We supply cleaning machines to warehouses, supermarkets and schools. Their night crews are short of people, so we want an autonomous ride-on floor scrubber that one cleaner can teach and then leave to work.

1. Volume: 300 a year.
2. A rider of up to 120 kg drives a route once, and the machine repeats it alone. Nobody should be tempted to ride while it does.
3. Scrub path 508 mm, using the 20-inch disc brushes with three-lug centres that our customers stock. It must pick up its water in the same pass, in bends too.
4. At least 60 litres of clean water. It must stop before the dirty water overflows.
5. Speed 5 km/h. It must climb 8 % ramps up to 3 m long, fully laden.
6. It must pass an 800 mm doorway, turn round in a 1.7 m aisle and fit a goods lift 1,500 mm deep.
7. Three hours' light scrubbing per charge, on 24 V like our other machines.
8. At most 320 kg with batteries, without water or rider.
9. Indoor use at 5 to 40 °C, on wet floors with detergent. Drips must not reach live parts.
10. It must see people and low obstacles, have an emergency stop and suit assessment to IEC 63327. A dead machine must be movable by pushing.
11. Brush and squeegee blades must change without tools.
12. Factory cost at most €15,000, with no more than €60,000 of tooling for bought-out parts.
13. We are a sheet-metal and machining shop. Our deburring tumbler takes only small pieces; long edges are brushed separately. One small team assembles with hand tools.

The designer's answer:

**What it has to carry and push**

I budget 260 kg empty. With 66 kg of water and a 120 kg rider that makes 446 kg, or 4,400 N. At 2 % rolling resistance it needs 88 N on the level. An 8 % ramp adds 352 N, so 440 N in all.

Two driven rear wheels would steer without a kingpin, but they need two gearmotors, two brakes and loose front castors. The cost aim settles it: one front wheel drives and steers, with two plain wheels behind on an 855 mm base. The bought 400 W drive has a 200 mm tyre and gives 26 N m continuously, or 260 N. The ramp needs 44 N m against a 70 N m peak. The motor controller holds its peak current for 10 s, enough for 3 m.

**Turning in 1.7 m**

The wheel steers 93° each way, so the machine can pivot about the middle of its rear axle. The nose bristles then sweep a radius of 1,089 mm, and the squeegee's roller stands 420 mm from the centreline on the other side. Together that is 1,509 mm.

I take 1,800 N on the front wheel, about 40 % of the laden weight. Turning a 64 mm tyre on the spot takes about 0.7 × 1,800 × 0.064 / 4 = 20 N m. An 80 W gearmotor gives 40 N m through an 18-tooth pinion on a 60-tooth gear.

Steering by wire would need a second motor to give the rider some feel. I gear the hand wheel to the same kingpin instead, and choose a motor that a hand can turn back. A 26-tooth idler makes the wheel turn the way the rider turns. At 3.33 to 1, 20 N m at the tyre is 6 N m at the hand wheel.

The kingpin runs in two taper roller bearings, and the traction leads twist inside its 18 mm bore. A leg bent from 10 mm S235 carries the drive. With a side force of 900 N at the floor, the moment below the bend is 1,800 × 0.071 + 900 × 0.218 = 324 N m. On a section 144 by 10 mm that is 135 MPa. Level with the drive's upper screws the holes leave 101 mm for 252 N m, or 150 MPa, against a yield of 235. At a grip of 0.7, or 1,260 N, it is 180 MPa; fatigue at the holes is still to be worked out.

**Water, batteries and rider in one stack**

Two 12 V, 180 Ah lithium iron phosphate batteries stand between the axles. AGM batteries of this size hold 140 Ah, which at the 51 A of light scrubbing would last 2.7 h on the nameplate and less in truth. A separate 66-litre tank of 0.54 by 0.6 m laid over them would lift the seat by 204 mm. So the clean tank becomes a jacket round the battery bay, and the recovery tank drops into its top and carries the seat. The seat pan stays 792 mm above the ground.

Three hundred a year will not repay injection tools for tanks this size. Both tanks and the column housing are rotomoulded HDPE, which asks for even walls and draft. The column cover, lid and battery tray are thermoformed ABS.

The vacuum motor can pull 17 kPa. On a tank floor of 444 by 596 mm that is 4.5 kN. Four tubes prop the floor against the seat's floor, with the seat's bolts inside them; if they took all of it, each would see 1.1 kN, or 5 MPa. The rider adds 0.3 kN; creep and buckling have yet to be calculated. Flutes stiffen the 7 mm walls. A level switch stops the work at 58 litres, and a float valve guards the motor.

**Scrubbing and drying the same strip**

The brush runs at 175 rpm on a 400 W gearmotor rated at 20 N m. A deck of about 24 kg presses it down: 0.4 × 235 N × 0.169 m = 16 N m. A slot in the lift crank lets the deck follow the floor by about 14 mm up and down.

Parallel links of 180 mm raise deck and brush by 59 mm. Deck and squeegee together weigh about 314 N, which at 180 mm is 57 N m. The 1,500 N actuator gives 88 N m on its 60 mm crank, and its screw locks itself.

A fixed blade behind the frame would cut the corner. Take a turn whose centre lies level with the rear axle, 500 mm beside the brush's centreline: the brush centre runs at 679 mm, and a blade 56 mm behind the frame at 555 mm. Lying 241 mm behind the axle, it must reach the brush's outer edge at 933 mm: 2 × (√(933² − 241²) − 500) = 803 mm wide, too much for the doorway. Instead the squeegee curves round the brush and swings 30° each way about the brush's axis. It wipes about 690 mm.

It swings on a 138 mm acetal bush with 1.2 mm of play. A 40 K rise takes 138 × 0.00011 × 40 = 0.6 mm of that, and damp takes some more. The squeegee's hand knobs sit in open slots, so it pulls free if it snags.

**A frame this shop can make**

The frame is 5 mm S235, laser-cut and welded: a floor plate, two side plates, a cross member and a rear plate. Over the deck the side plates are only 92 mm high. The whole load at mid-span gives 4,400 × 0.855 / 4 = 940 N m. The two plates alone, less their holes, carry that at about 98 MPa.

Long plates whose edges a hand meets have them brushed; small touchable ones go in the tumbler. Shafts and gears are turned from C45, and the gears are hobbed. Drives, actuators, wheels, seat, sensors and computer are bought.

**Seeing, stopping and staying dry**

A level lidar looks out through the slot between the lower bumper and the band, from 104 to 188 mm above the floor. A tilted lidar, a depth camera and a colour camera look ahead from the column, and a camera looks out of each end of its head. Straps drawn from the column to the tank close both sides of the seat when the machine runs alone.

The stop button drops the contactor and opens the controller's safe-torque-off loop, so the spring brake sets. A lever wedged on the brake lets a dead machine be pushed.

The electrical panel stands in the battery bay under a drip hood; varnish for its board isn't in the model yet. Plugs under the floor are sealed. The suction hose lies in a loop that takes both swing and lift.

**Building and servicing it**

The frame is welded and coated first. Then come the squeegee's actuator and the charger, rear wheels, kingpin and drive, and the column with its gears and sensors. The electrical panel, the vacuum motor and the batteries follow. The clean tank goes over them, the battery plug goes in, and the recovery tank drops on with its seat. The deck is built on the bench and pinned to its links; squeegee, front brush and column cover come last.

For service the recovery tank lifts out by two handles, and its three pipes pull out of rubber sockets. The brush twists off its lugs. The blades hang on a latch and thumb screws.

**Check against the brief**

- Volume of 300: processes chosen for it.
- Taught routes: hardware provided; the software isn't in the program yet; to be tested. Straps close the seat.
- Scrub path: met, 508 mm. Pick-up in bends: the arc covers the brush's track down to a turning radius of about 0.2 m. Pivoting on the spot in mid-scrub would leave a streak and miss the brief. So before a pivot the controller must shut the water valve, lift the brush and only then run on 0.7 m with the blades down, as the rear blade trails the front of the skirt by 286 + 342 = 628 mm; the patch it turns on stays unscrubbed; ask the buyer whether that will do. To be tested wet in a 1.7 m aisle.
- Clean water: met, 66 litres. At 1.7 l/min that lasts 39 minutes, so three hours take about five fills; the buyer has yet to say if that suits. The dirty tank stops work at 58 litres, so some clean water may be left over.
- Dirty-water stop: switch and float valve provided; to be tested.
- Speed: met by the drive's rating, 5 km/h. Ramp: the torque suffices; grip on a wet ramp is to be tested. It takes a friction of 440 / 1,800 = 0.24, and more as weight shifts back; if the wheel slips, it needs a softer tyre. The speed at which the machine tips in bends must be worked out, and the controller held below it.
- Doorway: met, 727 mm over bristles and roller. Aisle: met on geometry, 1,509 mm. Lift: met, 1,330 mm from bristles to drain hose.
- 24 V: met. Three hours: not shown; to be tested. Brush and travel take (293 + 122) / 0.75 = 553 W, the vacuum motor 550 W, and controls, brake, valve and steering about 120 W: 1,223 W in all, or 51 A. With a tenth of the charge kept back, the lithium pair gives 0.9 × 180 / 51 = 3.2 h. That rests on guessed friction, without the blades' drag. Three hours allow 54 A; if it draws more, it needs larger batteries. With every motor at rated current, 65 A, I expect about 2.5 h. The 15 A charger fills an empty pack in about 12 h.
- Mass: met on paper; 260 kg is the budget, 320 the limit. The parts as drawn come to about 240 kg, with batteries of 22 kg each where AGM ones would weigh 45; weigh the first machine.
- Temperature and drips: to be tested. The battery terminals lie outside the hood and still need caps. The hotter lift driver on the board may reach about 107 °C if it runs without pause in 45 °C air.
- Sensing, emergency stop and IEC 63327: hardware provided; to be tested and assessed. The lidars have no stated safety rating, and only the button opens the torque-off loop: settle the performance level for stopping before people first, then fit a scanner rated for it that opens the loop too. Pushing by hand: brake release provided; effort to be tested.
- Tool-free changes: no fastening needs a tool, and the raised deck leaves 59 mm, the raised squeegee about 50 mm, for a brush 45 mm high. The squeegee must come off its two knobs to reach the front blade; hand room under the frame is to be tested.
- Cost and tooling: not costed; price the parts list and the six moulds before release. The single drive wheel, the geared hand wheel and the rotomoulded and thermoformed plastics keep both down; the lithium batteries cost more than AGM ones, and that counts against the €15,000.
- Shop limits: met; long edges that a hand meets are brushed, small pieces tumbled.

design.py (build123d, millimetres) builds the pieces and their assembly, and ends with product, the parts list, where each made piece names the folder of its shop programs. Its other words: bodies: what moves as one, the first standing still; joins: how the copies of a body hold; joints: a tree, each at 0 in the pose drawn; stops: copies that meet at the end of a range; loops: pins that close a linkage; couples: gears, screws, belts and cables; rolls: how it runs on the floor; cables: drawn only; order: each copy with the way it comes from, and how far; show: about six seconds of the product at work; along: threaded on before the wire is fixed; carries: the load of its use; yearly: how many are made in a year; spec: the ratings, loads, sizes and flows of such a product; drives: what moves each axis; tools: tool points with their payload; harnesses: wires and cables with their ends, holds and runs, cut to length. Part 1 of 5:

FILE: design.py
"""Autonomous ride-on floor scrubber with a 20-inch disc. X to the robot's left, Y rearward from the nose, Z up."""
import functools
import math

from build123d import *


def tan(degrees):
    return math.tan(math.radians(degrees))


def polar(r, degrees):
    return r * math.cos(math.radians(degrees)), r * math.sin(math.radians(degrees))


def bolt_circle(d, count, first=0):
    return [polar(d / 2, first + 360 * k / count) for k in range(count)]


def pairs(x, *ys):
    return [(s * x, y) for y in ys for s in SIDES]


def both_sides(half):
    return [*half, *((-x, *rest) for x, *rest in reversed(half))]


# ======== Sizes
SIDES = (-1, 1)  # the robot's right, then its left
CLEARANCE = {3: 3.4, 4: 4.5, 5: 5.5, 6: 6.6, 8: 9, 10: 11}
LEAD_IN, PANEL_HOLE = 0.5, 22.5  # chamfers; IEC 60947 buttons
INSERT, SMALL_INSERT = (8, 20, 20, 30, 0.5), (5, 12, 13, 16, 0.5)  # spin-weld bosses in the rotomouldings: thread, outside, length, conical head and its rim
DRILL_POINT = 118
EDGE_BREAK = 0.25  # on the long cut edges that a hand meets

# ---- Axes
HALF_WIDTH, LENGTH, FLOOR_Z = 275, 1240, 280
KINGPIN_Y, DRIVE_R, STEER = 200, 100, 93
AXLE_Y, REAR_R = 1055, 125
DECK_X, DECK_Y, BRUSH_D, SWING = -60, 595, 508, 30
WHEEL_Y, WHEEL_Z, WHEEL_D, RAKE = 290, 1080, 320, 25  # hand wheel

# ---- Frame
PLATE = 5
UNDER_Z, INNER_HALF = FLOOR_Z - PLATE, HALF_WIDTH - PLATE
POST_Y, POST_RIB = 200, 20
NOSE = both_sides([(HALF_WIDTH, POST_Y), (HALF_WIDTH, 41, 45), (111, 0, 500)])
BAND_Z, LOW_BAND_Z, LOW_BAND_TOP, LOW_BAND_EAR = 188, 52, 104, 124
SIDE_PLATE = [(POST_Y, FLOOR_Z), (POST_Y, LOW_BAND_Z), (235, LOW_BAND_Z, 20), (420, BAND_Z, 20), (885, BAND_Z, 10), (885, 48, 15),
              (1150, 48, 40), (LENGTH, 130), (LENGTH, FLOOR_Z)]
SIDE_HOLES, SIDE_SLOT = [(222, 217), (263, 217), (263, 197), (595, 219), (595, 200), (907, 221), (1215, 262)], (395, 250)
CROSS_Y = 372
CROSS_MEMBER = [(-INNER_HALF, UNDER_Z), (-INNER_HALF, 190), (-215, 155, 10), (95, 155, 10), (150, 190, 10), (INNER_HALF, 190), (INNER_HALF, UNDER_Z)]
CROSS_WINDOW, REAR_WINDOWS, REAR_PLATE_Z = (-220, -145, 236, 270), [(-40, 30, 150, 230), (85, 145, 220, 262)], 130
PORT_D, COLUMN_PORT_D = 50, 20
PORTS, VENTS = [(-125, 1030), (100, 1068)], [(x, 1004) for x in range(96, 181, 14)]  # cable ways and air inlets of the battery bay
COLUMN_PORTS = {"main": (-68, 308), "pedal": (-68, 281), "drive": (-42, 295), "lidar": (70, 42)}  # too small for a finger to reach the gears
AXLE_D, SEAT_X, TYRE_WIDTH, HANGER_X = 30, 212, 50, 197
REAR_BEARING, KINGPIN_BEARING, PRESS, JOURNAL = (25, 52, 15), (35, 62, 18), 0.02, 0.01  # 6205 and 32007, in N7 seats and on k5 journals
AXLE = [(REAR_BEARING[0] + JOURNAL, -INNER_HALF, -SEAT_X), (AXLE_D, -SEAT_X, SEAT_X), (REAR_BEARING[0] + JOURNAL, SEAT_X, INNER_HALF)]  # diameter, from, to
SPACER_D, SPACER_WALL = 30, 2
BEARING_SPACER, WHEEL_SPACER = TYRE_WIDTH - 2 * REAR_BEARING[2], INNER_HALF - SEAT_X - TYRE_WIDTH
HOLDER_Z, HOLDER_TOP, HOLDER, HOLDER_SCREW_Z, TUFT_PITCH = 48, 74, 3, 66, 11  # strip brushes
LIDAR_Y, LIDAR_Z, LIDAR_SIZE, LIDAR_BASE, LIDAR_D = 48, 125, 60, 30, 54
LIDAR_SCREWS, GUARD_SCREWS, GUARD = pairs(25, -25, 25), pairs(39, 201), 3
PEDAL_AT, PEDAL_SCREWS, PEDAL_HINGE, PEDAL_TRAVEL = (-216, 230), [(0, -58), (0, 78)], (0, 55, 14), 12

# ---- Steering
MODULE, GEAR_TEETH, IDLER_TEETH, PINION_TEETH, BACKLASH = 2, 60, 26, 18, 0.15
GEAR_CENTRES, IDLER_CENTRES, HAND_CENTRES = (MODULE * (a + b) / 2 for a, b in ((GEAR_TEETH, PINION_TEETH), (GEAR_TEETH, IDLER_TEETH), (IDLER_TEETH, PINION_TEETH)))
SHAFT_AHEAD = 90  # the hand wheel's pinion stands clear of the gear and drives it through the idler, so that the kingpin turns the way the hand wheel does
SHAFT_Y = KINGPIN_Y - SHAFT_AHEAD
IDLER_ANGLE = math.degrees(math.acos((IDLER_CENTRES ** 2 + SHAFT_AHEAD ** 2 - HAND_CENTRES ** 2) / (2 * IDLER_CENTRES * SHAFT_AHEAD))) - 90
IDLER_AT = (polar(IDLER_CENTRES, IDLER_ANGLE)[0], KINGPIN_Y + polar(IDLER_CENTRES, IDLER_ANGLE)[1])
IDLER_TURN = IDLER_ANGLE + 180 + (IDLER_ANGLE * GEAR_TEETH - 180) / IDLER_TEETH  # brings its teeth into the gear's gaps
JOINT_Z = WHEEL_Z - (WHEEL_Y - SHAFT_Y) / tan(RAKE)
WHEEL_RISE = math.hypot(WHEEL_Y - SHAFT_Y, WHEEL_Z - JOINT_Z)  # along the upper shaft
MOTOR_ANGLE, MOTOR_PILOT = 71.5, 32
MOTOR_AT = (polar(GEAR_CENTRES, MOTOR_ANGLE)[0], KINGPIN_Y + polar(GEAR_CENTRES, MOTOR_ANGLE)[1])
LEG, LEG_X, LEG_Z, LEG_HALF, BRAKE_D, BRAKE_END = 10, -66, 244, 72, 80, 98
RELEASE_LEVER = [(-20, BRAKE_END), (-20, BRAKE_END + 6, 5), (38, BRAKE_END + 6)]  # wedged off the brake, it lets a dead machine be pushed; it passes through the leg's hole
LOW_BEARING_Z, GEAR_Z, NUT_Z, GEAR_DECK_Z, SHELF = 260, 320, 344, 356, 6
KINGPIN = [(30, LEG_Z - 4, LEG_Z), (84, LEG_Z, 254), (41, 254, LOW_BEARING_Z), (KINGPIN_BEARING[0] + JOURNAL, LOW_BEARING_Z, GEAR_Z - 0.5), (30, GEAR_Z - 0.5, 353), (25, 353, 384)]
KINGPIN_BORE, KINGPIN_THREAD = [(18, LEG_Z - 4, 384)], (30, 1.5, 353, 340)
KINGPIN_HOUSING = [(120, LOW_BEARING_Z, UNDER_Z), (76, UNDER_Z, GEAR_Z)]
HOUSING_SEAT, SEAT_DEPTH = KINGPIN_BEARING[1] - PRESS, KINGPIN_BEARING[2]
HOUSING_BORE = [(HOUSING_SEAT, LOW_BEARING_Z, LOW_BEARING_Z + SEAT_DEPTH), (56, LOW_BEARING_Z + SEAT_DEPTH, GEAR_Z - SEAT_DEPTH), (HOUSING_SEAT, GEAR_Z - SEAT_DEPTH, GEAR_Z)]
SPACER_LENGTH = GEAR_Z - LOW_BEARING_Z - 2 * SEAT_DEPTH  # takes the nut's pull between the inner rings, and sets the bearings' play
KINGPIN_SPACER, SPACER_BORE = [(43, 0, SPACER_LENGTH)], [(35.2, 0, SPACER_LENGTH)]
HOUSING_BOLTS, LEG_BOLTS, DRIVE_BOLTS, MOTOR_BOLTS = bolt_circle(100, 4, 45), bolt_circle(62, 4, 45), bolt_circle(108, 4, 45), bolt_circle(50, 4, 45)
GEAR, GEAR_BORE = [(41, 0, 2), (MODULE * (GEAR_TEETH + 2), 2, 18), (50, 18, NUT_Z - GEAR_Z)], [(30, 0, NUT_Z - GEAR_Z)]
PINION, PINION_BORE, SET_SCREW_Z = [(MODULE * (PINION_TEETH + 2), 0, 20), (30, 20, 33.8)], [(16, 0, 33.8)], 27
SHAFT_D, YOKE_LENGTH, YOKE_PIN, YOKE_FLOOR, HUB_RISE, HUB_LENGTH = 20, 54, 41, 28, 388, 32
SHAFT_END_GAP, END_THREAD, END_WASHER = 0.5, 14, 2  # a shaft ends inside its pinion, so that the end screw draws the pinion against the shoulder
MOTOR_SHAFT_END = GEAR_Z + SHAFT_END_GAP - GEAR_DECK_Z - SHELF  # from the motor's face
LOWER_SHAFT = [(16, GEAR_Z + SHAFT_END_GAP, GEAR_Z + PINION[-1][2]), (SHAFT_D, GEAR_Z + PINION[-1][2], JOINT_Z - YOKE_FLOOR)]
UPPER_SHAFT = [(SHAFT_D, YOKE_FLOOR, HUB_RISE), (16, HUB_RISE, HUB_RISE + HUB_LENGTH - 1)]
KEYS = {16: (5, 5, 3, 25), 20: (6, 6, 3.5, 25), 30: (8, 7, 4, 22)}  # DIN 6885 by shaft: width, height, depth in the shaft, length
KEY_RISE, GEAR_KEY_RISE = 15, 12  # middle of a key above the hub's face
SHAFT_BUSH, LINK_BUSH, PILOT_BUSH = (20.1, 23, 11.5, 30, 1.5), (10.1, 12, 7, 18, 1), (25.1, 28, 7, 35, 1.5)  # ISO 3547: bore, outside, length, flange and its thickness
ENCODER_SCREWS, STEERING_STOP, STEERING_STOP_X = pairs(34, 0), 55, -32
END_PLAY = 0.5  # of shafts and links beside their bushes
IDLER_LENGTH, IDLER_SEAT_Z = GEAR_DECK_Z - GEAR_Z - SHAFT_BUSH[4] - END_PLAY, GEAR_Z - SHAFT_BUSH[4]
IDLER, IDLER_BORE = [(MODULE * (IDLER_TEETH + 2), 0, 20), (32, 20, IDLER_LENGTH)], [(SHAFT_BUSH[1], 0, IDLER_LENGTH)]
IDLER_FOOT_D, HARD_PRESS = 24, 0.05  # u6 in H7; the floor plate under it and its shoulder keep the pin in
IDLER_PIN = [(IDLER_FOOT_D + HARD_PRESS, FLOOR_Z, IDLER_SEAT_Z), (SHAFT_D + PRESS, IDLER_SEAT_Z, GEAR_DECK_Z + SHELF)]

# ---- Column support
CHEEK, CHEEK_X, SUPPORT_Y, SUPPORT_END, BASE_HALF = 4, 88, 80, 262, 114
BASE_Z, BASE_BOLTS, TOP_SHELF_RISE, SHELF_HALF = FLOOR_Z + PLATE, pairs(103, 100, 245), 300, 26
CHEEK_OUTLINE = [(SUPPORT_Y, BASE_Z), (SUPPORT_END, BASE_Z), (329, 340, 10), (329, 480, 10), (289, 640, 10), (289, 800, 10), (280, 975, 10),
                 (205, 1005, 10), (90, 935), (90, 690, 10), (SUPPORT_Y, 660, 10)]
CHEEK_WINDOWS = [(160, 260, 650, 735), (150, 262, 880, 945)]
TIE_BARS, TIE_BAR_HEIGHT, TIE_SCREW_X = [(330, 440), (290, 770)], 36, 60  # y of the rear face, z
CABLE_BARS, CABLE_BAR_Z = (KINGPIN_Y + 17, SUPPORT_Y + SHELF), 610
COMPUTER_Z, COMPUTER_HALF, COMPUTER_SCREWS = 420, 75, pairs(35, -84, 84)
COMPUTER_PORTS = dict(zip(("right camera", "right lamp", "power", "depth", "colour", "lidar", "screen", "left lamp", "left camera"), range(-72, 73, 18)))
DRIVER_AT, DRIVER_SCREWS = (235, 470), pairs(66, -35, 35)
SENSOR_PLATE_Y, CAMERA_BAR_Z, CAMERA_Z = 90, 849, 883
POST_AT_Y, POST_D, POST_HEIGHTS = 138, 14, (420, 770)

# ---- Column
SEAM_Y, COVER_WALL, COVER_Z, COVER_DRAFT, COVER_PLAY = 160, 3, 282, 3, 0.2
COVER_HOLE = 7  # for M5: lets cover and housing grow with heat under their washers
FOOT_HALF, NECK_HALF = 151, 124  # at the seam
COVER_ROWS = [  # height, y of the middle, x and y of the front's edge, y of the shoulder, half width at the seam
    (250, 7, 120, 14, 46, FOOT_HALF),
    (562, 7, 120, 14, 46, FOOT_HALF),
    (652, 60, 91, 65, 98, NECK_HALF),
    (884, 60, 91, 65, 98, NECK_HALF),
    (937, 60, 170, 78, 132, 264),
    (977, 58, 216, 82, 126, 271),
    (1032, 108, 205, 130, 152, 251),
    (1054, 146, 150, 166, 185, 215),
    (1060, 190, 120, 200, 212, 180),
]
COVER_BACK, CREASE, CROWN_HALF = 240, 12, 60
HOUSING_WALL, HOUSING_EDGE, HOUSING_DRAFT, HEAD_Z, CONSOLE_Y = 5, 9, 5, 1074, 205
HOUSING_FRONT = [(149, FLOOR_Z - 30), (149, 562, 80), (NECK_HALF, 652, 80), (NECK_HALF, 880, 40), (268, 932, 32), (285, HEAD_Z + 30)]
HOUSING_BACK = [(335, FLOOR_Z), (335, 600, 60), (295, 680, 60), (295, 860, 60), (385, 965, 14)]
HOUSING_WINDOW = [(116, FLOOR_Z - 20, 10), (116, 555, 40), (102, 640, 40), (102, 895, 40), (235, 945, 15), (225, 1025, 15)]
HOUSING_FOOT_Y = 323
NOTCH = [(64, 818, 22), (73, 975), (80, 1100, 12)]
PANEL, TRIM, PANEL_Y, PANEL_KNEE, PANEL_SLOPE, PANEL_RUN, PANEL_GAP = 3, 2, 61, 975, 45, 135, 1
PANEL_SCREW_Z, PANEL_SCREW_RUN, PANEL_SCREW_X = 833, 97, 58
CAMERA_DEPTH, PANEL_STUD, PANEL_POST = 22, SENSOR_PLATE_Y - PANEL_Y - PANEL, 87
EYE_Z, TILTED_RUN, HOOD_RUN, HOOD_HEIGHT, HOOD_HALF = 950, 50, 100, 47, 48
HOOD_SCREWS, BEZEL_SCREWS, CAMERA_WINDOW = pairs(35, HOOD_RUN + 13), pairs(41, -28, 25), (-31, 31, -32, 34, 6)
BEZEL_OUTLINE, BEZEL_VENTS = both_sides([(49, -38, 4), (49, 33, 4), (18, 42, 60)]), pairs(41, -18, -10, -2, 6, 14)
LAMPS, LAMP_D = pairs(230, 1054), 16
STOP_AT, KEY_AT, SCREEN_AT, SCREEN_SCREWS = (-220, 245), (-205, 315), (208, 281), pairs(30, -64, 64)  # x, y on the console; the screen leaves 27 round the rim for the fingers
SIDE_CAMERA_Y, SIDE_CAMERA_Z, SIDE_CAMERA_SCREWS = 230, 1000, [(0, -29), (0, 29)]
HEAD_SCREW_AT = (180, 921)  # y, z under each end of the head
REEL_Y, REEL_Z, REEL_HEIGHTS = 228, 794, (102, 68)
REEL_SCREWS = [[(0, 8), (0, -height - 8)] for height in REEL_HEIGHTS]
STRAP, STRAP_THICK, HOOK_Y, HOOK_Z = 50, 1.2, 1085, 925
STRAP_PATH = [(148, 261, 765), (254, 570, 857), (275, 690, 876), (275, HOOK_Y - 30, HOOK_Z)]

# ---- Tanks and lid
TANK_HALF, TANK_Y, TANK_WALL, TANK_EDGE, TANK_CORNER, HEEL_ROOM = 272, 520, 6, 12, 45, 24
TANK_FRONT_Z, TANK_KNEE_Y, TANK_TOP_Z = 735, 1070, 962
TANK_SLOPE = (TANK_TOP_Z - TANK_FRONT_Z) / (TANK_KNEE_Y - TANK_Y)
TANK_PLAN = both_sides([(TANK_HALF, LENGTH, TANK_CORNER), (TANK_HALF, TANK_Y, TANK_CORNER), (165, TANK_Y, 150), (65, TANK_Y + HEEL_ROOM, 300)])
BAY_HALF, BAY_Y, BAY_END, LEDGE_Z = 186, 626, 1165, 618  # battery bay at its top
WELL_HALF, WELL_Y, WELL_END, WELL_PLAY = 228, 584, 1192, 6  # takes the recovery tank, with room for 1 % on each moulding
TANK_DRAFT, KEEL_Z, KEEL_R, FALL, CROSS_FALL = 2, 610, 1000, 1.5, 2  # the recovery tank's floor falls from both sides and from the front to the drain
FLANKS = [[(595, 296, 14), (1190, 296, 20), (1190, 590, 25), (595, 345, 40)], [(770, 307, 10), (1178, 307, 12), (1178, 540, 20), (770, 328, 12)]]
FLANK_RISE, FLANK_BEVEL, TANK_PARTING = 3, 70, 319
REAR_RIB = (50, 140, 296, 790, 20)
TOP_WALL, TOP_EDGE, TOP_GAP = 7, 11, 3
TOP_SIDE = [(TANK_Y - 10, 818), (625, 818, 150), (890, 928, 80), (965, 1084, 20)]
BACK_Y, SHOULDER_Z, SHOULDER_SLOPE = 1058, 978, 47
SUMP_CORNER, SUMP_BEVEL, SUMP_RAMP_Y, SUMP_RAMP, HATCH_Z = 60, 25, 1160, 35, 1020
SUMP_HALF, SUMP_END, FLUTE_R, FLUTE_DEPTH = WELL_HALF - WELL_PLAY, WELL_END - WELL_PLAY, 35, 20
FLUTES = [*((x, SUMP_END, 90, 1000) for x in (-100, 0, 100)), *((s * SUMP_HALF, y, 90 - 90 * s, top) for s in SIDES for y, top in ((870, 760), (980, 905)))]  # x, y, facing, top
SEAT_HALF, SEAT_Z, SEAT_BACK_Y, SEAT_BOLTS = 198, 792, 925, pairs(150, 556)
SEAT_TUBES, SEAT_TUBE, SEAT_BOLT = pairs(75, 720, 880), 180, 200  # they prop the floor against the vacuum and the seat against the rider, and the seat's bolts pass through them
HANDLE_Y, HANDLE_SCREWS = 568, pairs(72, 0)
STAY_D, STAY, STAY_Z, STAYS_Y = 20, 78, 540, (760, 890, 1020)  # they tie the clean tank's outer walls to the bay's, as moulded kiss-offs would
LID_Y, LID_Z, LID_TOP, LID_WALL, LID_DRAFT, LID_OPEN = 1062, 958, 1098, 3, 3, 93
BEACON_Y, BUTTON_RISE, KNOB_AT = 1165, 95, (1085, 994)
HINGE_X, HINGE_Y, HINGE_SCREWS = 120, LENGTH + 6, pairs(16, 26)
FLAP_SCREWS = [(s * HINGE_X + x, z) for s in SIDES for x, z in HINGE_SCREWS]
LEAF_SCREWS = [(x, LID_Z - z) for x, z in FLAP_SCREWS]
TANK_BOLTS, OUTLET_AT, LOW_SWITCH_AT = pairs(231, 570, 1200), (231, 800), (231, 880)
FILLER_AT, CLIP_AT, SIGHT_ENDS = (185, 915), (-5, 860), [(-185, 330), (-185, 910)]  # x, z on the rear
SIGHT_D = 12
HATCH, HATCH_LAP, HATCH_KNOBS, HATCH_PLATE = (-120, 130, 1078, 1180, 25), 10, [(-150, 1129), (160, 1129)], 8
GASKET, GASKET_FITTED = 5, 3.5  # the hatch is drawn down onto the heads of its two inserts, which stand so far proud
VACUUM_AT, SUCTION_AT, DRAIN_AT, EXHAUST_AT = (105, 1088), (-5, 1020), (-5, 1125), (56, 1013)
FULL_SWITCH_AT, LID_WIRE_AT = (-186, 1105), (-218, 1181)
SEAT_WIRE_AT, WIRE_TUBE_Y, WIRE_TUBE = (-160, 1044), 938, 122  # x, z of the way from the seat's back to the room under the lid
PIPE_D, PIPE_WALL, STUB_Z, STUB, AIR_PIPE, INLET_PIPE, WIRE_TUBE_D = 38, 3, 560, 57, 395, 440, 25  # for hose of 38 bore
STANDPIPE_Z, STANDPIPE_TOP, STANDPIPE_WALL, SOCKET_GRIP = 245, 550, 2, 22  # the recovery tank's three pipes plug into rubber funnels as it is lowered
HOSE_D, WATER_HOSE_D, SEAL_SEAT = 46, 18, 48

# ---- Deck
DECK_R, DECK_Z, DECK_PLATE, RIM, RIM_Z, RIM_TOP = BRUSH_D / 2 + 6, 76, 4, 5, 45, 82
SKIRT_SCREWS = range(30, 360, 60)
LINK, LINK_WIDTH, LINK_GAP, PIN_HOLE = 180, 24, 40, 8.4
PIVOT_Y, PIVOT_Z, HANGER_HALF, DECK_DROOP, DECK_LIFT = 415, 190, 130, 16, 19  # upper pivot; degrees
TUBE_D, TUBE_WALL, TUBE_AT, CRANK, CRANK_ANGLE, FLOAT, DECK_SAG = 20, 3, 40, 60, 96, 10, 4
LINK_HALF = HANGER_HALF - LINK_BUSH[4] - END_PLAY
TUBE_LENGTH = 2 * (LINK_HALF - PLATE)
DECK_PIVOT = (PIVOT_Y + polar(LINK, -DECK_DROOP)[0], PIVOT_Z + polar(LINK, -DECK_DROOP)[1])
CRANK_PIN = (DECK_X + LINK_HALF - PLATE / 2, PIVOT_Y + polar(CRANK, CRANK_ANGLE - DECK_DROOP)[0], PIVOT_Z + polar(CRANK, CRANK_ANGLE - DECK_DROOP)[1])
DECK_LUG = (CRANK_PIN[0], CRANK_PIN[1] + 210, CRANK_PIN[2])
SLEEVE, SLEEVE_BORE, SLEEVE_BOLTS = [(130, 0, 11.6), (156, 11.6, 22)], [(60, 0, 22)], bolt_circle(106, 4, 45)
SWING_BUSH, SWING_BORE, THRUST_WASHER = [(156, 0, 4), (138, 4, 9.6)], [(130.2, 0, 9.6)], 2
SWING_PLAY = 1.2  # lets the acetal bush grow in the swing arm's ring with wet and the brush motor's heat
BRUSH_TOP, BRUSH_LUGS, LUG_CIRCLE, TWIST, TROUGH_R = 45, (90, 210, 330), 76, 30, 108
BRUSH_HUB, HUB_BORE = [(100, 0, 15), (44, 15, 45)], [(20, 0, 45)]
BRUSH_EYE, PILOT_LENGTH, PILOT_CONE, PILOT_WEB = 40, 28, (8, 12), 6  # the cone centres the brush before the lugs reach it: how much it narrows, and over what length
PILOT, PILOT_BORE, PILOT_POCKET = [(BRUSH_EYE - 0.4, -PILOT_LENGTH, 0)], [(CLEARANCE[8], -PILOT_LENGTH, 0)], 16
DETENTS, DETENT_HOLE, DETENT_BALL = [polar(LUG_CIRCLE / 2, a + 65) for a in BRUSH_LUGS], 7, 8
BUFFER_Y, BUFFER_PLAY = -25, 1.5
NOZZLE_AT, BRUSH_MOTOR_Z = polar(TROUGH_R, 18), DECK_Z + SLEEVE[-1][2]
NOZZLE_FLANGE, NOZZLE_BEND, NOZZLE_BEND_R = 5, 45, 12  # the elbow leads the water hose out under the lift actuator

# ---- Squeegee, about the brush's axis
SQUEEGEE_R, SQUEEGEE_WIDE, SQUEEGEE_Z, SQUEEGEE_TOP = 322, 40, 42, 62
LEFT_TIP, RIGHT_TIP = -16, 180  # degrees; the left one reaches further forward, as the deck lies to the right
SQUEEGEE_ARC = RIGHT_TIP - LEFT_TIP
BLADE, BLADE_STRAP, BLADE_SCREWS, BLADE_NOTCHES = 3, 1.5, range(LEFT_TIP + 8, RIGHT_TIP, 30), range(LEFT_TIP + 23, RIGHT_TIP - 20, 15)
BLADE_PIN, BLADE_PIN_DEPTH = 16, 9
ARM_Z, ARM_HALF, ARM_RING, ARM_PIVOT, SQUEEGEE_RISE = DECK_Z + SWING_BUSH[0][2], 60, 90, (122, 160), 11
STOP_D, STOP_HEIGHT = 12, 22
CARRIER_PIVOT = (ARM_PIVOT[0] + polar(LINK, SQUEEGEE_RISE)[0], ARM_PIVOT[1] + polar(LINK, SQUEEGEE_RISE)[1])
SQUEEGEE_SAG, SQUEEGEE_LIFT = 20, 17  # degrees; the links sink 62 before they rest on two pins, so the blades stay down under the raised deck
LINK_REST = Vector(ARM_PIVOT[0], ARM_PIVOT[1] - LINK_GAP) + Vector(18, -LINK_WIDTH / 2 - 5).rotate(Axis.Z, SQUEEGEE_RISE - SQUEEGEE_SAG)
KNOBS, SPIGOT_AT, SPIGOT = pairs(26, 327), polar(SQUEEGEE_R, 72), 40
CASTORS, BUMPERS = [polar(SQUEEGEE_R, a) for a in (LEFT_TIP + 10, RIGHT_TIP - 10)], [polar(SQUEEGEE_R + 8, a) for a in (LEFT_TIP + 2, RIGHT_TIP - 2)]
LATCH_AT = (-SQUEEGEE_R, 0, (SQUEEGEE_Z + SQUEEGEE_TOP) / 2)
LATCH_PIN, LATCH_WINDOW = (-18, -6), (14, 26)  # x, y from the middle of the end face; along the rear strap
CASTOR_Z, CASTOR_TOP, CASTOR_STEM = 19, 20, 35  # the castors meet the floor once the blades have bent by 3, and screw 3 up or down
DAM, DAM_Z, DAM_ANGLES, PICK_UP_Z, PICK_UP_WALL = 12, 4, (LEFT_TIP + 15, RIGHT_TIP - 15), 14, 2
SQUEEGEE_LUG, SQUEEGEE_REACH = (DECK_X, 1217, CRANK_PIN[2]), 232  # the cord is doubled round a sheave: 25 in lifts the squeegee by 50, 45 out lets it swing
SHEAVE_AT, SHEAVE_R, LIFT_BAR = Vector(SQUEEGEE_LUG) - (0, SQUEEGEE_REACH, 0), 11, 2 * (ARM_HALF - PLATE)
LIFT_EYE = Vector(DECK_X, DECK_Y + CARRIER_PIVOT[0], CARRIER_PIVOT[1] - LINK_GAP)
FAIRLEAD_AT = Vector(DECK_X, 890, CRANK_PIN[2] + SHEAVE_R)

# ---- Battery bay
BATTERY, BATTERY_X, BATTERY_Y, TERMINAL_Y = (175, 345, 275), 91.5, 804, 140
TRAY, TRAY_WALL, RODS_Y, ROD, HOLD_DOWN = (364, 352, 36), 3, (-70, 70), 305, 4
BATTERY_Z = FLOOR_Z + TRAY_WALL
BATTERY_TOP = BATTERY_Z + BATTERY[2]
BOARD_PANEL_X, BOARD_PANEL_Y, BOARD_PANEL, BOARD_PANEL_TOP = -179, 1070, 4, 598
PANEL_FEET, PANEL_FLANGE = [(BOARD_PANEL_X + 19, BOARD_PANEL_Y + y) for y in (-65, 55)], 26
DRIP_HOOD, DRIP_REACH, DRIP_Z, DRIP_ENDS, DRIP_SCREWS = 1.5, 134, 335, (-84, 76), [(19, -55), (19, 55)]
SOCKET_MOUTH, SOCKET_BACK, SOCKET_FOOT, SOCKET_TOP, SOCKET_SCREWS = -22, 56, 12, 37, pairs(14.3, 30)  # Anderson SB175, on the battery clamp
BOARD, BOARD_Z, BOARD_HOLES, STANDOFF = (140, 160, 1.6), 400, pairs(64, -74, 0, 74), 10
CONTACTOR_AT, FUSES_AT, UNIT_SCREWS = (38, 542), (-36, 542), [(0, -40), (0, 40)]  # on the panel: along it, height
STAND, STAND_X, STAND_Z, STAND_R, ISOLATORS, ISOLATOR = 5, 80, 433, 66, bolt_circle(110, 3, 60), 20
STAND_FEET, FAN_HEIGHT = [(52, -56), (52, 2)], 72
CHARGER_AT, CHARGER_SCREWS, CHARGER_FLANGE = (115, 1165), pairs(68, -55, 45), 4
STUD_FACE, CONTACTOR_STUDS, BOARD_STUDS = 40, {"in": (-16, 0), "out": (14, -22)}, pairs(52, 35)
FUSE_STUDS = {"in": (-16, 24), "out": (22, 0), "minus": (-16, 3), "return": (-16, -22)}
BUS_BAR = CONTACTOR_AT[0] + CONTACTOR_STUDS["in"][0] - FUSES_AT[0] - FUSE_STUDS["out"][0]
TERMINALS, TERMINAL_Z, LUG = pairs(BATTERY_X, BATTERY_Y - TERMINAL_Y, BATTERY_Y + TERMINAL_Y), BATTERY_TOP + 15, 2

X, Y, Z = Vector(1, 0, 0), Vector(0, 1, 0), Vector(0, 0, 1)
CUT, COMMON = Mode.SUBTRACT, Mode.INTERSECT
ON_BASE = (Align.CENTER, Align.CENTER, Align.MIN)


# ======== Sketches and features that many pieces use
def plan(z=0):
    return Plane.XY.offset(z)


def front(y=0):
    """Sketch plane with x across and z up."""
    return Plane.XZ.offset(-y)


def side(x=0):
    """Sketch plane with y across and z up."""
    return Plane.YZ.offset(x)


def on(plane, spots, shift=(0, 0)):
    """Points of a sketch plane, in space."""
    return [plane.from_local_coords((u + shift[0], v + shift[1])) for u, v in spots]


def outline(plane, corners):
    """A polygon; a third number at a corner is its radius."""
    with BuildSketch(plane) as sketch:
        Polygon(*(c[:2] for c in corners), align=None)
        for u, v, *radius in corners:
            if radius:
                fillet(sketch.vertices().sort_by_distance((u, v, 0))[0], radius[0])
    return sketch.sketch


def rounded(plane, u0, u1, v0, v1, r):
    return outline(plane, [(u0, v0, r), (u1, v0, r), (u1, v1, r), (u0, v1, r)])


def beside(path, distance):
    """The path of straights and radii that runs so far to the left of this one."""
    ways = [(Vector(b[:2]) - Vector(a[:2])).normalized() for a, b in zip(path, path[1:])]
    moved = []
    for (u, v, *radius), a, b in zip(path, [ways[0], *ways], [*ways, ways[-1]]):
        shift = Z.cross(a + b) * (distance / (1 + a.dot(b)))
        moved.append((u + shift.X, v + shift.Y, *(r - distance * math.copysign(1, a.cross(b).Z) for r in radius)))
    return moved


def strip(plane, path, thickness):
    """The section of bent sheet that lies to the left of path, or with a negative thickness to its right."""
    return outline(plane, [*path, *reversed(beside(path, thickness))])


def contour(steps, outward=1, cone=None):
    """Radius and height round turned steps (diameter, from, to), with a lead-in on every free edge, or a cone on the first; outward is -1 in a bore."""
    points = []
    for k, (d, z0, z1) in enumerate(steps):
        r, eased = d / 2, d / 2 - outward * LEAD_IN
        free = [not 0 <= j < len(steps) or outward * (d - steps[j][0]) > 0 for j in (k - 1, k + 1)]
        points += [(eased, z0), (r, z0 + LEAD_IN)] if free[0] else [(r, z0)]
        points += [(r, z1 - LEAD_IN), (eased, z1)] if free[1] else [(r, z1)]
    if cone:
        r, z = steps[0][0] / 2, steps[0][1]
        points[:2] = [(r - cone[0], z), (r, z + cone[1])]
    return points


def turned(steps, bore=(), cone=None):
    inside = contour(bore, -1) if bore else [(0, steps[0][1]), (0, steps[-1][2])]
    revolve(outline(front(), contour(steps, cone=cone) + inside[::-1]), Axis.Z)


def lathed(profile, mode=Mode.ADD):
    revolve(outline(front(), profile), Axis.Z, mode=mode)


def arc_strip(r0, r1, z0, z1, degrees, start=0):
    revolve(outline(front().rotated((0, 0, start)), [(r0, z0), (r1, z0), (r1, z1), (r0, z1)]), Axis.Z, degrees)


def hexagon(across, z0, z1, mode=Mode.ADD):
    with BuildSketch(plan(z0)) as sketch:
        RegularPolygon(across / 2, 6, major_radius=False)
    extrude(sketch.sketch, z1 - z0, mode=mode)


def key_seat(d, z, tight=PRESS):
    """The floor of the DIN 6885 seat, P9 wide, on the +X side of a shaft along Z."""
    width, _, depth, length = KEYS[d]
    with BuildSketch(side(d / 2 - depth)) as sketch:
        with Locations((0, z)):
            SlotOverall(length, width - tight, rotation=90)
    return sketch.sketch


def keyway_reach(d):
    _, height, depth, _ = KEYS[d]
    return d / 2 + height - depth + 0.3


def keyway(d, z0, z1):
    block(0, keyway_reach(d), -KEYS[d][0] / 2, KEYS[d][0] / 2, z0, z1, CUT)


def tooth_gaps(teeth, z):
    """The gaps of an involute gear with a gap on +X."""
    pitch = MODULE * teeth / 2
    base, root, tip = polar(pitch, 20)[0], pitch - 1.25 * MODULE, pitch + 1.1 * MODULE

    def involute(r):
        return math.sqrt((r / base) ** 2 - 1) - math.acos(base / r)

    def flank(r):
        return polar(r, math.degrees((math.pi * MODULE / 2 + BACKLASH) / (2 * pitch) + involute(max(r, base)) - involute(pitch)))

    foot = max(base, root)
    with BuildSketch() as gap:
        with BuildLine():
            ThreePointArc(flank(foot), flank(pitch), flank(tip))
            Polyline((flank(root)[0], 0), *(flank(r) for r in sorted({root, foot})))
            Line(flank(tip), (tip + MODULE, 0))
            mirror(about=Plane.XZ)
        make_face()
    return [place * Pos(0, 0, z) * gap.face() for place in PolarLocations(0, teeth).local_locations]


def block(x0, x1, y0, y1, z0, z1, mode=Mode.ADD):
    with Locations((x0, y0, z0)):
        Box(x1 - x0, y1 - y0, z1 - z0, align=Align.MIN, mode=mode)


def boss(d, starts, way, length, mode=Mode.ADD):
    """A cylinder from each of the points along way."""
    with Locations(*(Plane(start, z_dir=way) for start in starts)):
        Cylinder(d / 2, length, align=ON_BASE, mode=mode)


def holes(d, starts, way, depth):
    boss(d, starts, way, depth, CUT)


def drill_point(d, starts, way, depth, mode=CUT):
    """A drill's cone, beyond a hole of that depth."""
    with Locations(*(Plane(start, z_dir=way).offset(depth) for start in starts)):
        Cone(d / 2, 0, d / 2 / tan(DRILL_POINT / 2), align=ON_BASE, mode=mode)


def twist_drill(d, starts, way, depth):
    holes(d, starts, way, depth)
    if depth < PLATE:  # the point stays in the wall
        drill_point(d, starts, way, depth)


def sharp_edges(solid):
    """The edges at which two faces meet at an angle."""
    faces = {}
    for face in solid.faces():
        for edge in face.edges():
            faces.setdefault(edge, []).append(face)
    return [e for e, f in faces.items() if len(f) == 2 and f[0].normal_at(e @ 0.5).get_angle(f[1].normal_at(e @ 0.5)) > 3]


def break_edges(part, size):
    """With size 0 the piece stays as the laser leaves it."""
    if size:
        chamfer(sharp_edges(part), size)


def room(skin, wall):
    """What a moulding of even wall encloses."""
    return skin.solid().offset_3d(None, -wall)


def smoothed(corners, crease):
    """Points along a chain of straights whose corners are rounded over about the length crease."""
    def mix(a, b, t):
        return tuple(p + (q - p) * t for p, q in zip(a, b))

    points = [corners[0]]
    for a, b in zip(corners, corners[1:]):
        t = min(crease / math.dist(a, b), 0.25)
        points += [mix(a, b, t), mix(a, b, 0.5), mix(a, b, 1 - t)]
    points.append(corners[-1])
    return [points[0], *(mix(a, b, t) for a, b in zip(points, points[1:]) for t in (0.25, 0.75)), points[-1]]


# ======== Outer shapes of the mouldings
@functools.cache
def cover_skin(inset=0):
    """The column's front, lofted through its rows; with inset, the face that lies so far under it."""
    def half_row(z, middle, edge_x, edge_y, shoulder, half):
        flank = [(half + (y - SEAM_Y) * tan(COVER_DRAFT), y, z) for y in (shoulder, COVER_BACK)]
        return [(CROWN_HALF, middle, z), (edge_x, edge_y, z), *flank]

    net = [[Vector(p) for p in smoothed(both_sides(half_row(*row)[::-1]), CREASE)] for row in smoothed(COVER_ROWS, 2 * CREASE)]
    sections = []
    for i, row in enumerate(net):
        below, above, points = net[max(i - 1, 0)], net[min(i + 1, len(net) - 1)], []
        for j, p in enumerate(row):
            inward = (row[min(j + 1, len(row) - 1)] - row[max(j - 1, 0)]).cross(above[j] - below[j]).normalized()
            q = p + inward * inset
            points.append(q if 0 < i < len(net) - 1 else Vector(q.X, q.Y, p.Z))
        curve = Edge.make_spline(points, parameters=list(range(len(points))))
        sections.append(Wire([curve, Edge.make_line(points[-1], points[0])]))
    return Solid.make_loft(sections)


@functools.cache
def housing_skin():
    rear, _, corner = HOUSING_BACK[-1]
    profile = [(0, FLOOR_Z), *HOUSING_BACK, (rear, HEAD_Z - (rear - CONSOLE_Y) * tan(RAKE), corner), (CONSOLE_Y, HEAD_Z, 40), (0, HEAD_Z)]
    with BuildPart() as skin:
        extrude(outline(Plane((0, SEAM_Y, 0), -X, Y), both_sides(HOUSING_FRONT)), rear - SEAM_Y + 5, taper=HOUSING_DRAFT)
        extrude(outline(side(), profile), 2 * HALF_WIDTH, both=True, mode=COMMON)
        fillet(sharp_edges(skin.part), HOUSING_EDGE)
    return skin.part


def tank_seam(lift):
    """The sloping top of the clean tank, seen from the side."""
    return [(LENGTH + 10, TANK_TOP_Z + lift), (TANK_KNEE_Y, TANK_TOP_Z + lift, 40), (TANK_Y - 10, TANK_FRONT_Z - 10 * TANK_SLOPE + lift)]


def drafted(half, y0, y1, r, way):
    """A core that has these sizes at the ledge, and widens upward (1) or downward (-1)."""
    with BuildPart(mode=Mode.PRIVATE) as core:
        extrude(rounded(plan(LEDGE_Z - 30 * way), -half, half, y0, y1, r), LEDGE_Z, dir=Z * way)
        draft(core.faces().sort_by(Axis.Z)[1:-1], plan(LEDGE_Z), -way * TANK_DRAFT)
    return core.part


def over_bed():
    """All that lies above the recovery tank's floor, and above the ledge on which it rests."""
    keel = Plane((0, DRAIN_AT[1], KEEL_Z), X, (0, *polar(-1, -FALL)))
    section = [(0, 0, KEEL_R), *both_sides([(HALF_WIDTH, HALF_WIDTH * tan(CROSS_FALL)), (HALF_WIDTH, LID_TOP)])]
    return extrude(outline(keel, section), LENGTH, both=True, mode=Mode.PRIVATE)


def on_bed(spots):
    return [Vector(x, y, KEEL_Z + (DRAIN_AT[1] - y) * tan(FALL) + abs(x) * tan(CROSS_FALL)) for x, y in spots]


@functools.cache
def clean_tank_core():
    with BuildPart() as skin:
        extrude(outline(plan(FLOOR_Z), TANK_PLAN), TANK_TOP_Z, dir=Z)
        extrude(outline(side(), [(TANK_Y - 10, 0), (LENGTH + 10, 0), *tank_seam(0)]), 2 * HALF_WIDTH, both=True, mode=COMMON)
        add(drafted(BAY_HALF, BAY_Y, BAY_END, 20, -1), mode=CUT)
        add(drafted(WELL_HALF, WELL_Y, WELL_END, 20, 1) & over_bed(), mode=CUT)
        fillet(sharp_edges(skin.part), TANK_EDGE)
    return skin.part


@functools.cache
def clean_tank_skin(inset=0):
    """The tank with two swellings on each flank and two on its back; with inset, the face that lies so far inside it."""
    with BuildPart() as skin:
        add(room(clean_tank_core(), inset) if inset else clean_tank_core())
        flanks = [(outline(side(TANK_HALF + k * FLANK_RISE - inset), corners), X) for k, corners in enumerate(FLANKS)]
        for face, out in (*flanks, (rounded(front(LENGTH - inset), *REAR_RIB), Y)):
            foot = Face(face.wire().offset_2d(-inset * tan(45 - FLANK_BEVEL / 2))) if inset else face.face()
            mirror(extrude(foot if foot.normal_at().dot(out) > 0 else -foot, FLANK_RISE, taper=FLANK_BEVEL), Plane.YZ)
    return skin.part


def shoulders(top, radius):
    """The body's bevelled top, seen from the front."""
    half = TANK_HALF + 25
    return outline(front(), both_sides([(half, 0), (half, SHOULDER_Z - 25 * tan(SHOULDER_SLOPE)), (TANK_HALF - (top - SHOULDER_Z) / tan(SHOULDER_SLOPE), top, radius)]))


def over_seam(y, lift=TOP_GAP):
    return y, TANK_FRONT_Z + (y - TANK_Y) * TANK_SLOPE + lift


@functools.cache
def recovery_tank_skin():
    half = WELL_HALF + 7
    with BuildPart() as skin:
        extrude(outline(plan(LEDGE_Z), TANK_PLAN), LID_TOP, dir=Z)
        extrude(outline(side(), [over_seam(TANK_Y - 10), *TOP_SIDE, (BACK_Y, TOP_SIDE[-1][1]), (*over_seam(BACK_Y), TANK_EDGE)]), 2 * HALF_WIDTH, both=True, mode=COMMON)
        extrude(shoulders(LID_TOP + 20, 5), LENGTH, dir=Y, mode=COMMON)
        with BuildPart() as sump:  # the ramp under its rear lets the battery bay's air and the lid's harness up into the corners of the well
            add(drafted(SUMP_HALF, WELL_Y + WELL_PLAY, SUMP_END, SUMP_CORNER, 1))
            for x, y, angle, top in FLUTES:  # they stiffen the walls against the vacuum
                with Locations(Pos(x, y, LEDGE_Z) * Rot(0, 0, angle) * Rot(0, TANK_DRAFT, 0) * Pos(FLUTE_R - FLUTE_DEPTH, 0, top - LEDGE_Z)):
                    add(revolve(outline(front(), [(0, -LEDGE_Z), (FLUTE_R, -LEDGE_Z), (FLUTE_R, 0, FLUTE_R - 5), (0, 0)]), Axis.Z, mode=Mode.PRIVATE), mode=CUT)
            fillet([e for e in sharp_edges(sump.part) if KEEL_Z < (e @ 0.5).Z < LID_TOP], 20)
            add(over_bed(), mode=COMMON)
            profile = [*((y, LEDGE_Z + (y - SUMP_RAMP_Y) * tan(SUMP_RAMP)) for y in (TANK_Y, LENGTH)), (LENGTH, LID_TOP),
                       (BACK_Y - 30, LID_TOP), over_seam(BACK_Y - 30, 15), over_seam(TANK_Y, 15)]
            extrude(outline(side(), profile), HALF_WIDTH, both=True, mode=COMMON)
            top = [(half + SUMP_BEVEL, 0), (half + SUMP_BEVEL, HATCH_Z - 2 * SUMP_BEVEL), (half - SUMP_BEVEL, HATCH_Z, 20)]
            extrude(outline(front(), both_sides(top)), LENGTH, dir=Y, mode=COMMON)
            fillet([e for e in sharp_edges(sump.part) if (e @ 0.5).Y > BACK_Y or (e @ 0.5).Z < LEDGE_Z + 20], TOP_EDGE)
        fillet([e for e in sharp_edges(skin.part) if sump.part.distance_to(e @ 0.5) < 0.01], TANK_EDGE)
        with BuildPart(mode=CUT) as seat_well:
            extrude(rounded(plan(SEAT_Z), -SEAT_HALF, SEAT_HALF, 0, SEAT_BACK_Y, 20), LID_TOP, dir=Z)
            fillet(seat_well.edges().group_by(Axis.Z)[0], TANK_EDGE)
        fillet(sharp_edges(skin.part), TOP_EDGE)
    return skin.part


@functools.cache
def lid_skin():
    with BuildPart() as skin:
        extrude(rounded(plan(LID_Z - 1 / tan(LID_DRAFT)), -TANK_HALF - 1, TANK_HALF + 1, LID_Y - 60, LENGTH + 1, TANK_CORNER), 200, taper=LID_DRAFT)
        extrude(shoulders(LID_TOP, 70), 2 * LENGTH, dir=Y, mode=COMMON)
        fillet([e for e in sharp_edges(skin.part) if (e @ 0.5).Z > TANK_TOP_Z], 20)
    return skin.part


# ======== Faces on which fittings sit; z points out of the face
RAKED = Plane((0, SHAFT_Y, JOINT_Z), X, (0, *polar(1, 90 - RAKE)))  # the upper steering shaft
SLOPE = Plane((0, PANEL_Y, PANEL_KNEE), X, (0, *polar(1, 90 + PANEL_SLOPE)))  # the top of the sensor panel
LID_REAR = Plane((0, HINGE_Y, LID_Z), -X, (0, *polar(1, LID_DRAFT))).offset(LENGTH - HINGE_Y)
KNOB_FACE = Plane((-TANK_HALF + (KNOB_AT[1] - SHOULDER_Z) / tan(SHOULDER_SLOPE), *KNOB_AT), Y, Z.rotate(Axis.Y, -SHOULDER_SLOPE))


def console(x, y):
    return Plane((x, y, HEAD_Z - (y - CONSOLE_Y) * tan(RAKE)), X, RAKED.z_dir)


def housing_flank(s, low, high, y, z):
    """On side s of the column housing, between two corners of its outline."""
    up = Vector(s * (high[0] - low[0]), 0, high[1] - low[1]).normalized()
    out = Y.cross(up) * s
    origin = Vector(s * low[0], SEAM_Y, low[1]) + up * ((z - low[1]) / up.Z) + (Y - out * tan(HOUSING_DRAFT)) * (y - SEAM_Y)
    normal = out + Y * tan(HOUSING_DRAFT)
    return Plane(origin, up.cross(normal), normal)


def cover_flank(s, half, z):
    return Plane((s * (half - (SEAM_Y - POST_AT_Y) * tan(COVER_DRAFT)), POST_AT_Y, z), Z * -s, (s, -tan(COVER_DRAFT), 0))


def post_length(half):
    return (cover_flank(1, half, 0).origin.X - CHEEK_X - CHEEK) / polar(1, COVER_DRAFT)[0] - COVER_WALL


def radial(r, degrees, z, outward=1):
    return Plane((*polar(r, degrees), z), Z, (*polar(outward, degrees), 0))


def nose_screws():
    (x0, y0, _), (x1, y1, _) = NOSE[1:3]
    return [Plane((0, 0, HOLDER_SCREW_Z), Z, -Y),
            *(Plane((s * (x0 + x1) / 2, (y0 + y1) / 2, HOLDER_SCREW_Z), Z, (s * (y0 - y1), x1 - x0, 0)) for s in SIDES),
            *(Plane((s * HALF_WIDTH, POST_Y - 40, HOLDER_SCREW_Z), Z, X * s) for s in SIDES)]


def drill_face(face, d, depth, spots=((0, 0),)):
    holes(d, on(face.offset(1), spots), -face.z_dir, depth + 1)


HEAD_ENDS = [housing_flank(s, *HOUSING_FRONT[4:6], SIDE_CAMERA_Y, SIDE_CAMERA_Z) for s in SIDES]
NECK_SIDES = [housing_flank(s, *HOUSING_FRONT[2:4], REEL_Y, REEL_Z) for s in SIDES]
HEAD_SCREWS = [housing_flank(s, *HOUSING_FRONT[3:5], *HEAD_SCREW_AT) for s in SIDES]
FOOT_POSTS, NECK_POSTS = ([cover_flank(s, half, z) for s in SIDES] for half, z in zip((FOOT_HALF, NECK_HALF), POST_HEIGHTS))
DECK, PEDAL_FACE, CHARGER_FACE = Plane((DECK_X, DECK_Y, 0)), Plane((*PEDAL_AT, FLOOR_Z)), Plane((*CHARGER_AT, UNDER_Z), X, -Z)
DRIVER_FACE, COMPUTER_FACE = Plane((-CHEEK_X, *DRIVER_AT), Y, X), Plane((0, SUPPORT_Y, COMPUTER_Z), X, -Y)
BOARD_FACE = Plane((BOARD_PANEL_X + STANDOFF, BOARD_PANEL_Y, BOARD_Z), Y, X)
CONTACTOR_FACE, FUSES_FACE = (Plane((BOARD_PANEL_X, BOARD_PANEL_Y + y, z), Y, X) for y, z in (CONTACTOR_AT, FUSES_AT))
BEACON_FACE, BUTTON_FACE = Plane((0, BEACON_Y, LID_TOP)), LID_REAR.shift_origin(*on(LID_REAR, [(0, BUTTON_RISE)]))
LAMP_FACES = [Plane((x, SEAM_Y, z), X, -Y) for x, z in LAMPS]
PANEL_SCREWS = [Plane((0, PANEL_Y, PANEL_SCREW_Z), X, -Y), *(SLOPE.shift_origin(at) for at in on(SLOPE, pairs(PANEL_SCREW_X, PANEL_SCREW_RUN)))]
HOOKS = [Plane((s * TANK_HALF, HOOK_Y, HOOK_Z), Y, X * s) for s in SIDES]
STAYS = [*(Plane((s * (TANK_HALF - TANK_WALL), y, STAY_Z), Y, X * -s) for s in SIDES for y in STAYS_Y), Plane((0, LENGTH - TANK_WALL, STAY_Z), X, -Y)]
FILTER_AT = Vector(*OUTLET_AT, FLOOR_Z - 30)
VALVE_AT = FILTER_AT + (0, -30, -20)
NOZZLE_KNEE = Axis((NOZZLE_BEND_R, 0, NOZZLE_FLANGE), Y)
NOZZLE_TAIL = Plane(NOZZLE_KNEE.position - X.rotate(Axis.Y, NOZZLE_BEND) * NOZZLE_BEND_R, Y, Z.rotate(Axis.Y, NOZZLE_BEND))  # on the nozzle, where its hose ends
SOCKET_FACE, INLET_FACE = Plane((0, BATTERY_Y, BATTERY_TOP + HOLD_DOWN)), Plane(CHARGER_FACE.from_local_coords((0, -73, 34)), X, Y)
CASTOR_AXLES = dict(zip(("left castor", "right castor"), on(DECK.offset(CASTOR_Z), CASTORS)))
LATCH_HINGE = DECK.from_local_coords(LATCH_AT) + Vector(LATCH_PIN)
DECK_LINKS = {"right deck link": -1, "left deck link": 1}
SQUEEGEE_LINKS = {"squeegee link": (1, LINK_GAP), "lower right link": (-1, LINK_GAP), "upper left link": (1, 0)}


# ---- Cable tie mounts: the piece that carries each, and its place, with x along the wires
def under_floor(x, y, along=Y):
    return "Floor plate-1", Plane((x, y, UNDER_Z), along, -Z)


def on_cheek(s, y, z, along=Z):
    return f"Support cheek-{SIDES.index(s) + 1}", Plane((s * CHEEK_X, y, z), along, X * -s)


BAY_REAR = Plane((0, BAY_END, LEDGE_Z), (0, *polar(-1, 90 + TANK_DRAFT)), (0, *polar(-1, TANK_DRAFT)))
TANK_TIES, TIE_SCREW = {"bay 1": BAY_REAR.shift_origin(*on(BAY_REAR, [(70, -155)])), "rim 1": Plane((-170, 1222, TANK_TOP_Z))}, [(13, 0)]  # screwed: glue fails on polyethylene
TIE_HEIGHT, ROWS, ROW_TIES = 6, {"drive": -196, "main": -174, "brush": -152}, (935, 790, 645, 500)

TIES = {
    **{f"{row} {k}": under_floor(x, y) for row, x in ROWS.items() for k, y in enumerate(ROW_TIES, 1)},
    "drive 5": under_floor(ROWS["drive"], 440), "drive 6": under_floor(-125, 305, X), "main 5": under_floor(ROWS["main"], 440), "main 6": under_floor(-125, 330, X),
    "drive 7": on_cheek(-1, 288, 345), "pedal 2": on_cheek(-1, 264, 345), "brush 5": under_floor(-55, 440, X), "pedal 1": under_floor(-135, 275, X),
    "floor 1": under_floor(-97, 945), "floor 2": under_floor(-97, 820), "floor 3": under_floor(-50, 745, X), "floor 4": under_floor(70, 745, X),
    "floor 5": under_floor(-165, 1105), "charger 1": ("Floor plate-1", Plane((-5, 1072, FLOOR_Z))),
    "main 7": on_cheek(-1, 312, 350), "main 8": on_cheek(-1, 302, 540), "main 9": on_cheek(-1, 270, 820), "main 10": on_cheek(-1, 130, 570, Y),
    "right 1": on_cheek(-1, 105, 805), "left 1": on_cheek(1, 105, 805),
    "traction 1": ("Tie bar-3", Plane((0, CABLE_BARS[0] - SHELF, CABLE_BAR_Z), Z, -Y)),
    **{tie: ("Tie bar-4", Plane((x, SUPPORT_Y, CABLE_BAR_Z), Z, -Y)) for tie, x in (("depth 1", -18), ("head 1", 9))},
    "head 2": ("Camera bar-1", Plane((0, SENSOR_PLATE_Y + CHEEK, CAMERA_BAR_Z + 12), Z, Y)),
    **{tie: ("Clean tank-1", face) for tie, face in TANK_TIES.items()},
    "lid 1": ("Lid-1", Plane(LID_REAR.from_local_coords((65, 34, -LID_WALL)), X, -LID_REAR.z_dir)),
}


# ======== Frame
def make_floor_plate():
    top = plan()
    with BuildPart() as p:
        extrude(outline(top, [(INNER_HALF, LENGTH - PLATE), *beside(NOSE, -PLATE)[1:-1], (-INNER_HALF, LENGTH - PLATE)]), PLATE, dir=-Z)
        holes(KINGPIN_HOUSING[1][0] + 0.4, [(0, KINGPIN_Y, 0)], -Z, PLATE)
        holes(CLEARANCE[8], on(top, HOUSING_BOLTS, (0, KINGPIN_Y)) + on(top, BASE_BOLTS + TANK_BOLTS), -Z, PLATE)
        holes(PORT_D, on(top, [*PORTS, EXHAUST_AT]), -Z, PLATE)
        holes(COLUMN_PORT_D, on(top, COLUMN_PORTS.values()), -Z, PLATE)
        holes(PIPE_D + 0.4, on(top, [SUCTION_AT, DRAIN_AT]), -Z, PLATE)
        holes(36, on(top, [OUTLET_AT, LOW_SWITCH_AT]), -Z, PLATE)
        holes(20, on(top, [PEDAL_AT]), -Z, PLATE)
        holes(CLEARANCE[4], on(top, PANEL_FEET), -Z, PLATE)
        holes(CLEARANCE[5], on(top, STAND_FEET, VACUUM_AT), -Z, PLATE)
        holes(6, on(top, [(0, BATTERY_Y + y) for y in RODS_Y]), -Z, PLATE)
        holes(5, on(top, PEDAL_SCREWS, PEDAL_AT), -Z, PLATE)
        holes(4, on(Plane((*CHARGER_AT, 0), X, -Z), CHARGER_SCREWS), -Z, PLATE)
        with BuildSketch():
            with Locations(*VENTS):
                SlotOverall(30, 8, rotation=90)
        extrude(amount=-PLATE, mode=CUT)
    return p.part


def make_side_plate(edge=EDGE_BREAK):
    with BuildPart() as p:
        extrude(outline(side(), SIDE_PLATE), PLATE, dir=X)
        holes(CLEARANCE[8], on(side(), SIDE_HOLES), X, PLATE)
        holes(CLEARANCE[10], [(0, AXLE_Y, REAR_R)], X, PLATE)
        with BuildSketch(side()):
            with Locations(SIDE_SLOT):
                SlotOverall(24, 8, rotation=90)
        extrude(amount=PLATE, mode=CUT)
        break_edges(p.part, edge)
    return p.part


def make_bumper_band(edge=EDGE_BREAK):
    with BuildPart() as p:
        extrude(strip(plan(BAND_Z), NOSE, -PLATE), FLOOR_Z - BAND_Z, dir=Z)
        break_edges(p.part, edge)
        holes(CLEARANCE[5], on(front(), GUARD_SCREWS), Y, PLATE)
    return p.part


def make_lower_bumper(edge=EDGE_BREAK):
    with BuildPart() as p:
        extrude(strip(plan(LOW_BAND_Z), NOSE, -PLATE), LOW_BAND_EAR - LOW_BAND_Z, dir=Z)
        extrude(outline(side(), [(-10, LOW_BAND_TOP), (POST_Y - 70, LOW_BAND_TOP), (POST_Y - 25, LOW_BAND_EAR), (-10, LOW_BAND_EAR)]), LENGTH, both=True, mode=CUT)
        break_edges(p.part, edge)
        for face in nose_screws():
            drill_face(face, 5, PLATE)
    return p.part


def make_bumper_web(edge=EDGE_BREAK):
    with BuildPart() as p:
        extrude(strip(plan(), beside(NOSE, -PLATE), -POST_RIB), PLATE, dir=Z)
        break_edges(p.part, edge)
    return p.part


def make_post_rib():
    with BuildPart() as p:
        block(-POST_RIB / 2, POST_RIB / 2, 0, PLATE, LOW_BAND_Z, UNDER_Z)
    return p.part


def make_cross_member(edge=EDGE_BREAK):
    with BuildPart() as p:
        extrude(outline(front(), CROSS_MEMBER), PLATE, dir=Y)
        extrude(rounded(front(), *CROSS_WINDOW, 15), PLATE, dir=Y, mode=CUT)
        break_edges(p.part, edge)
    return p.part


def make_rear_plate(edge=EDGE_BREAK):
    with BuildPart() as p:
        block(-INNER_HALF, INNER_HALF, 0, PLATE, REAR_PLATE_Z, FLOOR_Z)
        for window in REAR_WINDOWS:
            extrude(rounded(front(), *window, 12), PLATE, dir=Y, mode=CUT)
        break_edges(p.part, edge)
    return p.part


def make_axle_hanger():
    with BuildPart() as p:
        extrude(outline(side(), both_sides([(32, -18, 6), (65, UNDER_Z - REAR_R)])), PLATE / 2, both=True)
        with BuildSketch(side()):
            SlotCenterPoint((0, -AXLE_D), (0, -0.3), AXLE_D + 0.6)
        extrude(amount=PLATE, both=True, mode=CUT)
    return p.part


def make_link_hanger():
    root = CROSS_Y + PLATE - PIVOT_Y
    with BuildPart() as p:
        extrude(outline(side(), [(root, 38), (root, -35), (-14, -LINK_GAP - 11, 5), (14, -LINK_GAP - 11, 8), (14, 12, 8), (-18, 38, 5)]), PLATE / 2, both=True)
        holes(PIN_HOLE, on(side(-PLATE), [(0, 0), (0, -LINK_GAP)]), X, 2 * PLATE)
    return p.part


def make_actuator_lug():
    drop = UNDER_Z - DECK_LUG[2]
    with BuildPart() as p:
        extrude(outline(side(), both_sides([(11, -11, 8), (11, drop - 6), (17, drop)])), PLATE / 2, both=True)
        holes(10.3, [(-PLATE, 0, 0)], X, 2 * PLATE)
    return p.part


def make_actuator_cradle():
    drop, r = UNDER_Z - SQUEEGEE_LUG[2], 15.8
    with BuildPart() as p:
        extrude(outline(front(), [(-24, drop), (-24, -24, 15), (3, -24, 2), (3, drop)]), PLATE / 2, both=True)
        with BuildSketch(front()):
            SlotCenterPoint((r, END_PLAY), (0, END_PLAY), 2 * r)
        extrude(amount=PLATE, both=True, mode=CUT)
    return p.part


def make_fairlead_lug():
    with BuildPart() as p:
        extrude(outline(side(), both_sides([(10, -2 * SHEAVE_R - 8, 7), (22, UNDER_Z - FAIRLEAD_AT.Z)])), PLATE / 2, both=True)
        holes(16, [(-PLATE, 0, 0)], X, 2 * PLATE)
        holes(CLEARANCE[5], [(-PLATE, 0, -2 * SHEAVE_R)], X, 2 * PLATE)  # the lift cord is knotted behind it, which sets its length
    return p.part


def make_rear_axle():
    with BuildPart() as p:
        turned(AXLE)
        for s in SIDES:
            holes(10, [(0, 0, s * INNER_HALF)], Z * -s, 26)
    return p.part


def tube(d, wall, length):
    with BuildPart() as p:
        Cylinder(d / 2, length, align=ON_BASE)
        Hole(d / 2 - wall)
    return p.part


def make_bearing_spacer():
    return tube(SPACER_D, SPACER_WALL, BEARING_SPACER)


def make_wheel_spacer():
    return tube(SPACER_D, SPACER_WALL, WHEEL_SPACER)


def make_standpipe():
    return tube(PIPE_D, STANDPIPE_WALL, STANDPIPE_TOP - STANDPIPE_Z)
